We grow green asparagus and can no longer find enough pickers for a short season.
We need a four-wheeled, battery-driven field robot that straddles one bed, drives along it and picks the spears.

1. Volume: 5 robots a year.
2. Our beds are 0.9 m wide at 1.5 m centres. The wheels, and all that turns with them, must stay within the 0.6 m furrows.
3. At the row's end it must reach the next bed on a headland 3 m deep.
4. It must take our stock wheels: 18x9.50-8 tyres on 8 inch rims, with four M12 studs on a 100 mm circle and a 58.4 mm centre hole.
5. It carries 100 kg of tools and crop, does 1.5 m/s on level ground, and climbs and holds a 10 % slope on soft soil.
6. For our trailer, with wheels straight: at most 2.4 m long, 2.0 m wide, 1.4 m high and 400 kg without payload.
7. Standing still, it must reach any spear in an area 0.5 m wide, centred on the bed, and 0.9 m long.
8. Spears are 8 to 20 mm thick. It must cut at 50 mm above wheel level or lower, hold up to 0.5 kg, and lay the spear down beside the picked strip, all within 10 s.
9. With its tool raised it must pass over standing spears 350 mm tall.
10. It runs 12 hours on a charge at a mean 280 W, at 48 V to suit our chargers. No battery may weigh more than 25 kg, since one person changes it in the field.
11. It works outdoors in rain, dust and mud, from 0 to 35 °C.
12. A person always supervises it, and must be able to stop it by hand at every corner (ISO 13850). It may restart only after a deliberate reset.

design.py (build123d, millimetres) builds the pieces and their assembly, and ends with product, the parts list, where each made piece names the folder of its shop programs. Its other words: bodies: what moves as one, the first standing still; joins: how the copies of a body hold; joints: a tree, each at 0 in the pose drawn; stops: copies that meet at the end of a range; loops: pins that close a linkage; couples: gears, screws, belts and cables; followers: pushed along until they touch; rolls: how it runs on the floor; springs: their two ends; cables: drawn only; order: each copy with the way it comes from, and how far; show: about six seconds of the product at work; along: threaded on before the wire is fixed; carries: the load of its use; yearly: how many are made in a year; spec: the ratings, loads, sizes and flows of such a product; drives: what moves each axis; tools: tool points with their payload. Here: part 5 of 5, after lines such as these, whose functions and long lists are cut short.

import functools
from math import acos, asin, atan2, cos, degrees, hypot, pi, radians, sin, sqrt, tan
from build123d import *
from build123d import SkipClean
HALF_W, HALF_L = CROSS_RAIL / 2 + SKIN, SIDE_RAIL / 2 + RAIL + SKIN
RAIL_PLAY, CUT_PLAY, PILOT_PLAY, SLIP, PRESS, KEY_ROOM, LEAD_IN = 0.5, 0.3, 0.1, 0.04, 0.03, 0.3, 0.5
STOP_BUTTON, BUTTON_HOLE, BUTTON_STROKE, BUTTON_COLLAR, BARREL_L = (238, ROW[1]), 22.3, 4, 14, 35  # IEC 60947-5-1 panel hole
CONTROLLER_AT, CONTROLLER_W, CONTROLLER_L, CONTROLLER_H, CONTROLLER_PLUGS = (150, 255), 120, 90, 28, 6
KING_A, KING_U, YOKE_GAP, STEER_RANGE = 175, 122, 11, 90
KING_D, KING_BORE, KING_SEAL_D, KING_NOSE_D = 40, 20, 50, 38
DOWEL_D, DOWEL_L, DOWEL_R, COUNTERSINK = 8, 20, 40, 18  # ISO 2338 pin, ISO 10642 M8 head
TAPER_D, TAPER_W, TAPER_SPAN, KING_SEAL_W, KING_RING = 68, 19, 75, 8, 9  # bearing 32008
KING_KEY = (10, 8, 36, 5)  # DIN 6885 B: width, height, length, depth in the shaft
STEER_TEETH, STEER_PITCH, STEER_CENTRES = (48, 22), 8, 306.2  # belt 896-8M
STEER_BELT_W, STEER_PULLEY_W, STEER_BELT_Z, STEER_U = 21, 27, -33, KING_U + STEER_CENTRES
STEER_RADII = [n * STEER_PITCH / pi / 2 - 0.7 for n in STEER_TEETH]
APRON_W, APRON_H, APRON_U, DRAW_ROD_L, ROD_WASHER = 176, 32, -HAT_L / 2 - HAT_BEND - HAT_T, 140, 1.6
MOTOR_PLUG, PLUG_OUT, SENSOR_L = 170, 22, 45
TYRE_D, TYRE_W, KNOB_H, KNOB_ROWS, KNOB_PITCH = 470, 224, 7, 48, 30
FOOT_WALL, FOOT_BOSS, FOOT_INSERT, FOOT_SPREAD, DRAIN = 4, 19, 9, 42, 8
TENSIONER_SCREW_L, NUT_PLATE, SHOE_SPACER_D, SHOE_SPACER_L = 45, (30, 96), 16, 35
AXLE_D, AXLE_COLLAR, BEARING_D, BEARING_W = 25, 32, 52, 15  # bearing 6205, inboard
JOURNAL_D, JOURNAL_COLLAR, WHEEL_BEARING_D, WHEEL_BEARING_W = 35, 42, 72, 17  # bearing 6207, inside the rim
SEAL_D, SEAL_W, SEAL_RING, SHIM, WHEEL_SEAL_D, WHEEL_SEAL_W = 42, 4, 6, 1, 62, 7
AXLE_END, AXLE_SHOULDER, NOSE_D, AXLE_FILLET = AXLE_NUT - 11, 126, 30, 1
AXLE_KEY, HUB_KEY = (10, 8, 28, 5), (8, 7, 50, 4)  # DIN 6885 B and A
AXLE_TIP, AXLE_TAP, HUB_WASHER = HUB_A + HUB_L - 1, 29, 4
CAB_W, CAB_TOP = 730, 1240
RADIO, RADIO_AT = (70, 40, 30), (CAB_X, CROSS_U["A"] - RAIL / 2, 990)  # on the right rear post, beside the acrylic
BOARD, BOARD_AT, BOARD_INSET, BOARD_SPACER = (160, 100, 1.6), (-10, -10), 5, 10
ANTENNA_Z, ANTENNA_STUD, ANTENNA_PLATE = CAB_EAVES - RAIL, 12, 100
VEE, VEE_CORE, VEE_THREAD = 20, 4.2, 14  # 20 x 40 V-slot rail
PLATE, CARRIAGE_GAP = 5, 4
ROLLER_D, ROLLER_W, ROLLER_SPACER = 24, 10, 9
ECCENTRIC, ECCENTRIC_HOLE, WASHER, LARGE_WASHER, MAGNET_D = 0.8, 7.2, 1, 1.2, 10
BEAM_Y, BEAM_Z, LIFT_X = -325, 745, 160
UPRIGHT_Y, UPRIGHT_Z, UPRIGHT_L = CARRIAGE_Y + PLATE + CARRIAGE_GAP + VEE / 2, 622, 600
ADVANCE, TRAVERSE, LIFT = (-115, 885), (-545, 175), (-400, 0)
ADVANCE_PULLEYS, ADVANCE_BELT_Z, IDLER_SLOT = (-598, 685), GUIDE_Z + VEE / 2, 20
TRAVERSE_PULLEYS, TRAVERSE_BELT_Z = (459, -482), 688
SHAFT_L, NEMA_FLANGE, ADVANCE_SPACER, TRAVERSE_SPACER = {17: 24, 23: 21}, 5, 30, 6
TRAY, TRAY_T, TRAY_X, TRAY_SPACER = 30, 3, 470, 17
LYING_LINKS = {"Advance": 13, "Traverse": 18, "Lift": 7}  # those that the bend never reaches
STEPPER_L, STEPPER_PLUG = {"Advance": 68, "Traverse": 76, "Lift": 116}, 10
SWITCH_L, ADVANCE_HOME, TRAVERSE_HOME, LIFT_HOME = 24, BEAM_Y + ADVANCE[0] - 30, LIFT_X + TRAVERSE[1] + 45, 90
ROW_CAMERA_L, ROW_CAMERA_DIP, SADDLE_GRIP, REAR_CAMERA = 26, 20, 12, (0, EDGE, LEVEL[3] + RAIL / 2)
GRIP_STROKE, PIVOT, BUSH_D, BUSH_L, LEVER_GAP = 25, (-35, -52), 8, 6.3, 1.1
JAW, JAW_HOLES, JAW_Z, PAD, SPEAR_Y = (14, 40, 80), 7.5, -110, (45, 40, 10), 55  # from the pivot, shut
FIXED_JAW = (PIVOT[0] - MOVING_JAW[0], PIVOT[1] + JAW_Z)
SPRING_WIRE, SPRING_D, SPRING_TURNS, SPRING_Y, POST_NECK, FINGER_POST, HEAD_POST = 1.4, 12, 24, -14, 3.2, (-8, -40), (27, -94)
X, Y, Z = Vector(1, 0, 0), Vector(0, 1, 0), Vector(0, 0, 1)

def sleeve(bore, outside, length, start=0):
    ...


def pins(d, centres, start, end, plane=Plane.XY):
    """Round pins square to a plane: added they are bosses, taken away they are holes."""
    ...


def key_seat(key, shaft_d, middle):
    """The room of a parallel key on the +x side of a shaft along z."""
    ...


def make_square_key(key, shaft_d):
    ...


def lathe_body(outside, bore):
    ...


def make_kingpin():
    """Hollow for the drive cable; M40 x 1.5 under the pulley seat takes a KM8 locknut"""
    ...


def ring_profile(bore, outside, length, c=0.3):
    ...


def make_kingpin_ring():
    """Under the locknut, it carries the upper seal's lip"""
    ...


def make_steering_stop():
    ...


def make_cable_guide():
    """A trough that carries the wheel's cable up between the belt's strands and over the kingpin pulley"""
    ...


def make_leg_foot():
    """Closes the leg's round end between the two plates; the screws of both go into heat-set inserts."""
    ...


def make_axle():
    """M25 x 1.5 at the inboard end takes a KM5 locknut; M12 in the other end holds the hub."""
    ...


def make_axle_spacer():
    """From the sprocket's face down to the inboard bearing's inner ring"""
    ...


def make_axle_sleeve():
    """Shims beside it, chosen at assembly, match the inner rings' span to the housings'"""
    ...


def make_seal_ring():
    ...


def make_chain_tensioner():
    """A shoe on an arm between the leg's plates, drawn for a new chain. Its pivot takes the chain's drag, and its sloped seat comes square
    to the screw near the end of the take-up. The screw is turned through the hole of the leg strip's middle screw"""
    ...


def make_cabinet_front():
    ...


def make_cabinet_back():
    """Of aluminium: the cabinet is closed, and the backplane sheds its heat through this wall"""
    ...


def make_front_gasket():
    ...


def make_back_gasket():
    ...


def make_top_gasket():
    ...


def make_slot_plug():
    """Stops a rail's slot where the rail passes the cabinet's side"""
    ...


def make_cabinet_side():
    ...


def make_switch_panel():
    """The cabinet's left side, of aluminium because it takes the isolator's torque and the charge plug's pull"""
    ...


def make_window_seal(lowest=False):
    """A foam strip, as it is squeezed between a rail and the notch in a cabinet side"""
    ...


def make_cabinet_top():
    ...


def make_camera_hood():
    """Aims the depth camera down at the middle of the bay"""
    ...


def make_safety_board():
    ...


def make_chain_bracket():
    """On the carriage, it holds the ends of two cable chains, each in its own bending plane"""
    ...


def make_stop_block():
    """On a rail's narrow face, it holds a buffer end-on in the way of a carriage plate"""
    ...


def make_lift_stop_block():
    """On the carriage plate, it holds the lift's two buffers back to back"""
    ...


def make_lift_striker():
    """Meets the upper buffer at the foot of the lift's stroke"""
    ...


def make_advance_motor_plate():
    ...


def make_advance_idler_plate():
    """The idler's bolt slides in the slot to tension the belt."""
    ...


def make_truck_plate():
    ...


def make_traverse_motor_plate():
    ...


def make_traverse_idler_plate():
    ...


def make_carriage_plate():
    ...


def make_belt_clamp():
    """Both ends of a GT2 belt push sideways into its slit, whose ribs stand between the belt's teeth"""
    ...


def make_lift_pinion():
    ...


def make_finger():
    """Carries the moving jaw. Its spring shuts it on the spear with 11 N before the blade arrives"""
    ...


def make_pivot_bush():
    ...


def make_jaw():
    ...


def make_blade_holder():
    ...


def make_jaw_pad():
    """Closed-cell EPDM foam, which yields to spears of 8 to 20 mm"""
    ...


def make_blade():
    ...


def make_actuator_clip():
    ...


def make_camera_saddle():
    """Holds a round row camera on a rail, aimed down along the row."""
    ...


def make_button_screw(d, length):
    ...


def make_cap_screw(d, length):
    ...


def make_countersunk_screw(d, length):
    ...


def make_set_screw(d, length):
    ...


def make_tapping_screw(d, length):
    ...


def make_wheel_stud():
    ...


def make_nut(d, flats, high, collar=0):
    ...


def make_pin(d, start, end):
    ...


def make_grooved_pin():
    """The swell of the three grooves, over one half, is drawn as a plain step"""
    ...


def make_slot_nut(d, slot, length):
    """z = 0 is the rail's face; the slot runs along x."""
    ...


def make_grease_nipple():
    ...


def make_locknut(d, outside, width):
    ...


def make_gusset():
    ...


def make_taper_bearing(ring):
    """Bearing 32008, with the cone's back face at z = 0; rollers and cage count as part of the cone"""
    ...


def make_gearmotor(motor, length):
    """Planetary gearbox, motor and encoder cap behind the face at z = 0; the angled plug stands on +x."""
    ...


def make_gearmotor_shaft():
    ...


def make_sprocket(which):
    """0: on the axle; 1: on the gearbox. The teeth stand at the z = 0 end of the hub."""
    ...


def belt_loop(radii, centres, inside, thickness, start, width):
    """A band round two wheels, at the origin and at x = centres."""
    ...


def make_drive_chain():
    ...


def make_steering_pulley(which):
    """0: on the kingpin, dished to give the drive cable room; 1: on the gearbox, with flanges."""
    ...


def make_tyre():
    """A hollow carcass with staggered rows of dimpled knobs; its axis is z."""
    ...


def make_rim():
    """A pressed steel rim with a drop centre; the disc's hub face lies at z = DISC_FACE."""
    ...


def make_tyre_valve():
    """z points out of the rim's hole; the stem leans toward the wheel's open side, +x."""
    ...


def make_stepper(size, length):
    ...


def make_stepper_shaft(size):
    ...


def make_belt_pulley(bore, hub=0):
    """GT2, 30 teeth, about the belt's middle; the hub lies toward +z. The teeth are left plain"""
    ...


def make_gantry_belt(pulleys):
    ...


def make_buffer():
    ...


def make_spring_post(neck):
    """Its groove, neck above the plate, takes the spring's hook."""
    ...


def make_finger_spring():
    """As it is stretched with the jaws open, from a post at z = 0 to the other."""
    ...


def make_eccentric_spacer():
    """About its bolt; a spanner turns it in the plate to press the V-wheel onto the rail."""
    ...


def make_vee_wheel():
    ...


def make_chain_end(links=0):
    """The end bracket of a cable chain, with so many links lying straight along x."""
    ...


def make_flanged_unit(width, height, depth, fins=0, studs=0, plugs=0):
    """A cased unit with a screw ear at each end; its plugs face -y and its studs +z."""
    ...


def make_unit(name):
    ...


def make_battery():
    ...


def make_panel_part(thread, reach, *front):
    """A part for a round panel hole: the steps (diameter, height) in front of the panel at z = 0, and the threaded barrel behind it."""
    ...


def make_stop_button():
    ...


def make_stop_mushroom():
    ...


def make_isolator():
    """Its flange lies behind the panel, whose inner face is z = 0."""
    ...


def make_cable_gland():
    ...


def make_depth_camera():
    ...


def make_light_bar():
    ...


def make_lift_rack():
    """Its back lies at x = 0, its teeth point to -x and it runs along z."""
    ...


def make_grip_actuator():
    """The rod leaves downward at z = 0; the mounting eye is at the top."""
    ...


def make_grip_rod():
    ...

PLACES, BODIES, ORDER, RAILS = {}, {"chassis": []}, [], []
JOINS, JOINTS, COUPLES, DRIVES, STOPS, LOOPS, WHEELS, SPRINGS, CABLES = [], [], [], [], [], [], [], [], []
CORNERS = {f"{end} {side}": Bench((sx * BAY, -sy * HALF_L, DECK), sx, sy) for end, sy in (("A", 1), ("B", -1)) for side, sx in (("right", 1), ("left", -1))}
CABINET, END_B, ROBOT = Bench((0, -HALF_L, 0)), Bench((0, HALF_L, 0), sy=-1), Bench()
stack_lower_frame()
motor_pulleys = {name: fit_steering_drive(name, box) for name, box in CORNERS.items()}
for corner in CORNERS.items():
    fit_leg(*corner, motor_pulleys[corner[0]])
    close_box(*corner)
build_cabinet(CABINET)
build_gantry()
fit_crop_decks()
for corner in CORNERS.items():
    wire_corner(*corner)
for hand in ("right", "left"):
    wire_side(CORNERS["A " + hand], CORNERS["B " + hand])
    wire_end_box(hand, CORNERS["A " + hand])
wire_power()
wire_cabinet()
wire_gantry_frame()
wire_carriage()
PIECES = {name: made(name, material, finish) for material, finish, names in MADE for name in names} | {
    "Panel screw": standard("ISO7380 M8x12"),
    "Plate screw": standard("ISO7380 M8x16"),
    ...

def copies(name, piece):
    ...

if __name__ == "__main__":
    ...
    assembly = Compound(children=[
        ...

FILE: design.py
        *copies("Finger", make_finger()),  # Finger
        *copies("Advance motor plate", make_advance_motor_plate()),  # Advance motor plate
        *copies("Advance idler plate", make_advance_idler_plate()),  # Advance idler plate
        *copies("Truck plate", make_truck_plate()),  # Truck plate
        *copies("Traverse motor plate", make_traverse_motor_plate()),  # Traverse motor plate
        *copies("Traverse idler plate", make_traverse_idler_plate()),  # Traverse idler plate
        *copies("Carriage plate", make_carriage_plate()),  # Carriage plate
        *copies("Stop block", make_stop_block()),  # Stop block
        *copies("Lift stop block", make_lift_stop_block()),  # Lift stop block
        *copies("Lift striker", make_lift_striker()),  # Lift striker
        *copies("Cabinet front", make_cabinet_front()),  # Cabinet front
        *copies("Cabinet back", make_cabinet_back()),  # Cabinet back
        *copies("Cabinet side", make_cabinet_side()),  # Cabinet side
        *copies("Switch panel", make_switch_panel()),  # Switch panel
        *copies("Cabinet top", make_cabinet_top()),  # Cabinet top
        *copies("Kingpin", make_kingpin()),  # Kingpin
        *copies("Axle", make_axle()),  # Axle
        *copies("Steering stop", make_steering_stop()),  # Steering stop
        *copies("Axle spacer", make_axle_spacer()),  # Axle spacer
        *copies("Axle sleeve", make_axle_sleeve()),  # Axle sleeve
        *copies("Seal ring", make_seal_ring()),  # Seal ring
        *copies("Kingpin ring", make_kingpin_ring()),  # Kingpin ring
        *copies("Lift pinion", make_lift_pinion()),  # Lift pinion
        *copies("Leg foot", make_leg_foot()),  # Leg foot
        *copies("Chain tensioner", make_chain_tensioner()),  # Chain tensioner
        *copies("Cable guide", make_cable_guide()),  # Cable guide
        *copies("Pivot bush", make_pivot_bush()),  # Pivot bush
        *copies("Belt clamp", make_belt_clamp()),  # Belt clamp
        *copies("Chain bracket", make_chain_bracket()),  # Chain bracket
        *copies("Actuator clip", make_actuator_clip()),  # Actuator clip
        *copies("Camera saddle", make_camera_saddle()),  # Camera saddle
        *copies("Jaw", make_jaw()),  # Jaw
        *copies("Blade holder", make_blade_holder()),  # Blade holder
        *copies("Camera hood", make_camera_hood()),  # Camera hood
        *copies("Jaw pad", make_jaw_pad()),  # Jaw pad
        *copies("Front gasket", make_front_gasket()),  # Front gasket
        *copies("Back gasket", make_back_gasket()),  # Back gasket
        *copies("Top gasket", make_top_gasket()),  # Top gasket
        *copies("Slot plug", make_slot_plug()),  # Slot plug
        *copies("Blade", make_blade()),  # Blade
        *copies("Safety board", make_safety_board()),  # Safety board
        *copies("Panel screw", make_button_screw(8, 12)),  # Panel screw
        *copies("Plate screw", make_button_screw(8, 16)),  # Plate screw
        *copies("Housing bolt", make_button_screw(8, 20)),  # Housing bolt
        *copies("Long housing bolt", make_button_screw(8, 25)),  # Long housing bolt
        *copies("Flange screw, thread lock", make_countersunk_screw(8, 20)),  # Flange screw, thread lock
        *copies("Hub screw, thread lock", make_wheel_stud()),  # Hub screw, thread lock
        *copies("Gantry screw", make_button_screw(5, 10)),  # Gantry screw
        *copies("Tray screw", make_button_screw(5, 8)),  # Tray screw
        *copies("Gantry end screw", make_button_screw(5, 16)),  # Gantry end screw
        *copies("Rack screw", make_button_screw(5, 20)),  # Rack screw
        *copies("Idler bolt", make_button_screw(5, 25)),  # Idler bolt
        *copies("Gantry bolt", make_button_screw(5, 30)),  # Gantry bolt
        *copies("Wheel bolt", make_button_screw(5, 35)),  # Wheel bolt
        *copies("Camera screw", make_button_screw(4, 10)),  # Camera screw
        *copies("Hood screw", make_button_screw(4, 16)),  # Hood screw
        *copies("Unit screw", make_button_screw(4, 8)),  # Unit screw
        *copies("NEMA 23 screw", make_cap_screw(5, 10)),  # NEMA 23 screw
        *copies("NEMA 17 screw", make_cap_screw(3, 40)),  # NEMA 17 screw
        *copies("Board screw", make_button_screw(3, 16)),  # Board screw
        *copies("Housing screw, thread lock", make_cap_screw(8, 20)),  # Housing screw, thread lock
        *copies("Gearbox screw, thread lock", make_cap_screw(6, 16)),  # Gearbox screw, thread lock
        *copies("Tensioner screw, thread lock", make_set_screw(8, TENSIONER_SCREW_L)),  # Tensioner screw, thread lock
        *copies("Tensioner bolt, thread lock", make_button_screw(8, 45)),  # Tensioner bolt, thread lock
        *copies("Stop screw, thread lock", make_countersunk_screw(8, 16)),  # Stop screw, thread lock
        *copies("Hub set screw", make_set_screw(6, 6)),  # Hub set screw
        *copies("Pulley set screw", make_set_screw(4, 5)),  # Pulley set screw
        *copies("Switch set screw", make_set_screw(3, 5)),  # Switch set screw
        *copies("Blade screw", make_tapping_screw(2.9, 9.5)),  # Blade screw
        *copies("Wheel stud, thread lock", make_wheel_stud()),  # Wheel stud, thread lock
        *copies("Wheel nut", make_nut(12, 18, 10.8)),  # Wheel nut
        *copies("Locknut M8", make_nut(8, 13, 6.8, 2.4)),  # Locknut M8
        *copies("Locknut M5", make_nut(5, 8, 4.7, 1.5)),  # Locknut M5
        *copies("Locknut M4", make_nut(4, 7, 3.2, 1.8)),  # Locknut M4
        *copies("Sensor nut", make_nut(12, 18, 6)),  # Sensor nut
        *copies("Washer M5", sleeve(5.3, 10, WASHER)),  # Washer M5
        *copies("Washer M8", sleeve(8.4, 16, ROD_WASHER)),  # Washer M8
        *copies("Nut M8", make_nut(8, 13, 6.8)),  # Nut M8
        *copies("Draw rod", make_pin(8, -DRAW_ROD_L, 0)),  # Draw rod
        *copies("Kingpin dowel", make_pin(DOWEL_D, 0, DOWEL_L)),  # Kingpin dowel
        *copies("Crank pin", make_grooved_pin()),  # Crank pin
        *copies("Home magnet", pins(MAGNET_D, [(0, 0)], 0, PLATE)),  # Home magnet
        *copies("Foot insert", sleeve(8, FOOT_INSERT, 12, -12)),  # Foot insert
        *copies("Jaw insert", sleeve(5, 6, 8, -8)),  # Jaw insert
        *copies("Rail end screw", make_button_screw(12, 25)),  # Rail end screw
        *copies("Black rail end screw", make_button_screw(12, 25)),  # Black rail end screw
        *copies("T-nut M8", make_slot_nut(8, 10, 18)),  # T-nut M8
        *copies("T-nut M5", make_slot_nut(5, 10, 18)),  # T-nut M5
        *copies("T-nut M4", make_slot_nut(4, 10, 18)),  # T-nut M4
        *copies("V-slot nut", make_slot_nut(5, 6, 10)),  # V-slot nut
        *copies("Gusset", make_gusset()),  # Gusset
        *copies("Grease nipple", make_grease_nipple()),  # Grease nipple
        *copies("Hub washer", sleeve(13.5, 44, HUB_WASHER)),  # Hub washer
        *copies("Axle shim", sleeve(JOURNAL_D + PILOT_PLAY, 45, SHIM)),  # Axle shim
        *copies("Eccentric spacer", make_eccentric_spacer()),  # Eccentric spacer
        *copies("Large washer", sleeve(5.3, 15, LARGE_WASHER)),  # Large washer
        *copies("Board spacer", sleeve(3.2, 6, BOARD_SPACER)),  # Board spacer
        *copies("Tensioner spacer", sleeve(8.4, SHOE_SPACER_D, SHOE_SPACER_L)),  # Tensioner spacer
        *copies("Axle locknut", make_locknut(AXLE_D, 38, 7)),  # Axle locknut
        *copies("Kingpin locknut", make_locknut(KING_D, 58, 9)),  # Kingpin locknut
        *copies("Sprocket key", make_square_key(AXLE_KEY, JOURNAL_D)),  # Sprocket key
        *copies("Hub key", key_seat(HUB_KEY, NOSE_D, 0)),  # Hub key
        *copies("Kingpin key", make_square_key(KING_KEY, KING_NOSE_D)),  # Kingpin key
        *copies("Axle bearing outer ring", sleeve(33.7, BEARING_D, BEARING_W)),  # Axle bearing outer ring
        *copies("Axle bearing inner ring", sleeve(AXLE_D, 33.6, BEARING_W)),  # Axle bearing inner ring
        *copies("Wheel bearing outer ring", sleeve(47, WHEEL_BEARING_D, WHEEL_BEARING_W)),  # Wheel bearing outer ring
        *copies("Wheel bearing inner ring", lathe_body(*ring_profile(JOURNAL_D, 46.9, WHEEL_BEARING_W, AXLE_FILLET))),  # Wheel bearing inner ring
        *copies("Kingpin bearing cup", make_taper_bearing("cup")),  # Kingpin bearing cup
        *copies("Kingpin bearing cone", make_taper_bearing("cone")),  # Kingpin bearing cone
        *copies("Axle seal", sleeve(AXLE_COLLAR, SEAL_D, SEAL_W)),  # Axle seal
        *copies("Wheel seal", sleeve(JOURNAL_COLLAR, WHEEL_SEAL_D, WHEEL_SEAL_W)),  # Wheel seal
        *copies("Kingpin seal", sleeve(KING_SEAL_D, TAPER_D, KING_SEAL_W)),  # Kingpin seal
        *copies("Wheel gearmotor", make_gearmotor(80, 230)),  # Wheel gearmotor
        *copies("Wheel gearmotor shaft", make_gearmotor_shaft()),  # Wheel gearmotor shaft
        *copies("Steering gearmotor", make_gearmotor(60, 215)),  # Steering gearmotor
        *copies("Steering gearmotor shaft", make_gearmotor_shaft()),  # Steering gearmotor shaft
        *copies("Axle sprocket", make_sprocket(0)),  # Axle sprocket
        *copies("Motor sprocket", make_sprocket(1)),  # Motor sprocket
        *copies("Drive chain", make_drive_chain()),  # Drive chain
        *copies("Kingpin pulley", make_steering_pulley(0)),  # Kingpin pulley
        *copies("Steering motor pulley", make_steering_pulley(1)),  # Steering motor pulley
        *copies("Steering belt", belt_loop(STEER_RADII, STEER_CENTRES, 0, 2.6, -STEER_BELT_W / 2, STEER_BELT_W)),  # Steering belt
        *copies("Tyre", make_tyre()),  # Tyre
        *copies("Rim", make_rim()),  # Rim
        *copies("Tyre valve", make_tyre_valve()),  # Tyre valve
        *copies("Advance stepper", make_stepper(17, STEPPER_L["Advance"])),  # Advance stepper
        *copies("Advance stepper shaft", make_stepper_shaft(17)),  # Advance stepper shaft
        *copies("Traverse stepper", make_stepper(23, STEPPER_L["Traverse"])),  # Traverse stepper
        *copies("Traverse stepper shaft", make_stepper_shaft(23)),  # Traverse stepper shaft
        *copies("Lift stepper", make_stepper(23, STEPPER_L["Lift"])),  # Lift stepper
        *copies("Lift stepper shaft", make_stepper_shaft(23)),  # Lift stepper shaft
        *copies("Advance pulley", make_belt_pulley(5, 7)),  # Advance pulley
        *copies("Traverse pulley", make_belt_pulley(8, 7)),  # Traverse pulley
        *copies("Belt idler", make_belt_pulley(5.1)),  # Belt idler
        *copies("Advance belt", make_gantry_belt(ADVANCE_PULLEYS)),  # Advance belt
        *copies("Traverse belt", make_gantry_belt(TRAVERSE_PULLEYS)),  # Traverse belt
        *copies("V-wheel", make_vee_wheel()),  # V-wheel
        *copies("Wheel spacer", sleeve(5.1, 9, ROLLER_SPACER)),  # Wheel spacer
        *copies("Tray spacer", sleeve(5.1, 10, TRAY_SPACER)),  # Tray spacer
        *copies("Motor spacer", sleeve(3.2, 7, ADVANCE_SPACER)),  # Motor spacer
        *copies("Motor plate spacer", sleeve(5.1, 10, TRAVERSE_SPACER)),  # Motor plate spacer
        *copies("Chain end", make_chain_end()),  # Chain end
        *copies("Advance chain", make_chain_end(LYING_LINKS["Advance"])),  # Advance chain
        *copies("Traverse chain", make_chain_end(LYING_LINKS["Traverse"])),  # Traverse chain
        *copies("Lift chain", make_chain_end(LYING_LINKS["Lift"])),  # Lift chain
        *copies("Buffer", make_buffer()),  # Buffer
        *copies("Spring post", make_spring_post(-SPRING_Y - PLATE - LEVER_GAP)),  # Spring post
        *copies("Long spring post", make_spring_post(-SPRING_Y)),  # Long spring post
        *copies("Finger spring", make_finger_spring()),  # Finger spring
        *copies("Home switch", make_slot_nut(3, 6, SWITCH_L)),  # Home switch
        *copies("Lift rack", make_lift_rack()),  # Lift rack
        *copies("Grip actuator", make_grip_actuator()),  # Grip actuator
        *copies("Grip actuator rod", make_grip_rod()),  # Grip actuator rod
        *copies("Battery", make_battery()),  # Battery
        *copies("Motor controller", make_flanged_unit(CONTROLLER_W, CONTROLLER_L, CONTROLLER_H, fins=8, plugs=CONTROLLER_PLUGS)),  # Motor controller
        *copies("Computer", make_unit("Computer")),  # Computer
        *copies("Satellite receiver", make_unit("Satellite receiver")),  # Satellite receiver
        *copies("Satellite antenna", make_panel_part(20, ANTENNA_STUD, (44, 8), (38, 34))),  # Satellite antenna
        *copies("Router", make_unit("Router")),  # Router
        *copies("Gantry controller", make_unit("Gantry controller")),  # Gantry controller
        *copies("Converter 12 V", make_unit("Converter 12 V")),  # Converter 12 V
        *copies("Converter 24 V", make_unit("Converter 24 V")),  # Converter 24 V
        *copies("Contactor", make_unit("Contactor")),  # Contactor
        *copies("Safety relay", make_unit("Safety relay")),  # Safety relay
        *copies("Radio receiver", make_flanged_unit(*RADIO, plugs=2)),  # Radio receiver
        *copies("Main fuse", make_unit("Main fuse")),  # Main fuse
        *copies("Fuse block", make_unit("Fuse block")),  # Fuse block
        *copies("Plus bus bar", make_unit("Plus bus bar")),  # Plus bus bar
        *copies("Minus bus bar", make_unit("Minus bus bar")),  # Minus bus bar
        *copies("Emergency stop button", make_stop_button()),  # Emergency stop button
        *copies("Emergency stop mushroom", make_stop_mushroom()),  # Emergency stop mushroom
        *copies("Isolator", make_isolator()),  # Isolator
        *copies("Reset button", make_panel_part(22, BARREL_L, (29, 6), (22, 3))),  # Reset button
        *copies("Charge socket", make_panel_part(22, BARREL_L, (30, 3), (24, 14))),  # Charge socket
        *copies("Panel nut", make_nut(22, 27, 5)),  # Panel nut
        *copies("Cable gland", make_cable_gland()),  # Cable gland
        *copies("Gland nut", make_nut(20, 26, 5)),  # Gland nut
        *copies("Window seal", make_window_seal()),  # Window seal
        *copies("Lower window seal", make_window_seal(lowest=True)),  # Lower window seal
        *copies("Steering home sensor", make_pin(12, 0, SENSOR_L)),  # Steering home sensor
        *copies("Depth camera", make_depth_camera()),  # Depth camera
        *copies("Row camera", make_panel_part(20, ROW_CAMERA_L, (24, 3), (14, 4))),  # Row camera
        *copies("Light bar", make_light_bar()),  # Light bar
    ])

STEERED = {"steer A right": -22, "steer A left": -42, "steer B right": 22, "steer B left": 42}
product = {
    "name": "Four-wheeled agricultural field robot",
    "yearly": 5,
    "pieces": PIECES,
    "bodies": BODIES,
    "joins": JOINS,
    "joints": JOINTS,
    "stops": STOPS,
    "loops": LOOPS,
    "followers": [{"joint": "finger", "between": ["Finger-1", "Crank pin-1"], "toward": -1}],
    "springs": SPRINGS,
    "couples": COUPLES,
    "drives": DRIVES,
    "rolls": {"along": Y, "wheels": WHEELS},
    "tools": [{"on": "Jaw-1", "at": [LIFT_X + FIXED_JAW[0] - JAW[0] / 2, UPRIGHT_Y + VEE / 2 + SPEAR_Y, UPRIGHT_Z + FIXED_JAW[1]], "payload_kg": 0.5}],
    "carries": [{"on": ["Side rail-5", "Side rail-7"], "newtons": 1000}],  # tool and crop, an estimate
    # Supply rails
    #   48 V battery: two 60 Ah packs in parallel, 200 A together for 30 s, each by 25 mm2 to the 200 A fuse; 50 mm2 on through the 300 A isolator.
    #   48 V drives, 181 A with every peak at once: 50 mm2 through two 200 A contactors in series to the 250 A bus bars. Each corner (42 A) has its own
    #   50 A fuse and 6 mm2 pair; the gantry controller (13 A) has a 15 A fuse and 2.5 mm2.
    #   24 V, 6 A, and 12 V, 8 A: converters on 5 A fuses ahead of the contactors, so the computer and the encoders' counts stay alive after a stop.
    #   Charging, 16 A for 7.5 hours: from the socket through the fuse block's 20 A fuse.
    # Loads
    #   Links: the safety board gives fused 24 V, two enable lines and CAN to the gantry controller (1.5 A) and to each side's two controllers (0.4 A).
    #   Wheel motor (30 A peak), its brake and encoder: channel 1 of the corner's controller, by the cable through the kingpin.
    #   Steering motor (12 A peak) and encoder: channel 2, by the cable into the pod. Home sensor: an input of the same controller, on the link's 24 V.
    #   Four steppers (2 to 5 A) and their encoders: the gantry controller, by one hybrid lead each. Lift brake and grip actuator: its 24 V outputs.
    #   Four home switches: its 24 V inputs, by spare cores from the plug of the nearest stepper or of the actuator.
    #   Four stop buttons and the computer's watchdog relay, in series on two channels: the safety relay, through the safety board. Each of its two
    #   outputs feeds one contactor's coil and one enable line. It resets when the reset button is let go, and only if both mirror contacts are shut.
    #   Radio receiver: the safety board's fused 24 V. Its two contacts lie in the enable lines to the corners' controllers, but not in the gantry's.
    #   Light bar: a fused 24 V output of the safety board. Cameras and receiver: USB of the computer. Antenna: the receiver's coaxial lead. Router: 12 V.
    # Cables are tied to the rails every 150 mm, and shared glands have multi-hole inserts; ties, inserts, lugs and stud boots are left off
    "cables": CABLES,
    # The harness is laid before the box lids and the cabinet's front and top go on; it has no step of its own
    "order": ORDER,
    "show": [
        {"move": {"roll": 500, "advance": 300, "traverse": -300}, "seconds": 1.0},
        {"move": {"lift": LIFT[0]}, "seconds": 0.6},
        {"move": {"advance": 360}, "seconds": 0.3},
        {"move": {"grip": GRIP_STROKE}, "seconds": 0.9},
        {"move": {"lift": -150}, "seconds": 0.4},
        {"move": {"advance": 0, "traverse": TRAVERSE[1]}, "seconds": 0.7},
        {"move": {"lift": LIFT[0]}, "seconds": 0.4},
        {"move": {"grip": 0}, "seconds": 0.9},
        {"move": {"lift": 0, "traverse": 0}, "seconds": 0.6},
        {"move": STEERED, "seconds": 0.8},
        {"move": dict.fromkeys(STEERED, 0), "seconds": 0.8},
    ],
    "spec": {"size": [2 * HALF_W, 2 * (HALF_L - KING_U) + TYRE_D, CAB_TOP], "grams": 367000, "volts": 48, "watts": 280, "run_hours": 12, "use": "vehicle, outdoor",
             "loads": [{"on": "Hub-1", "newtons": 2500, "way": Z}]},
}
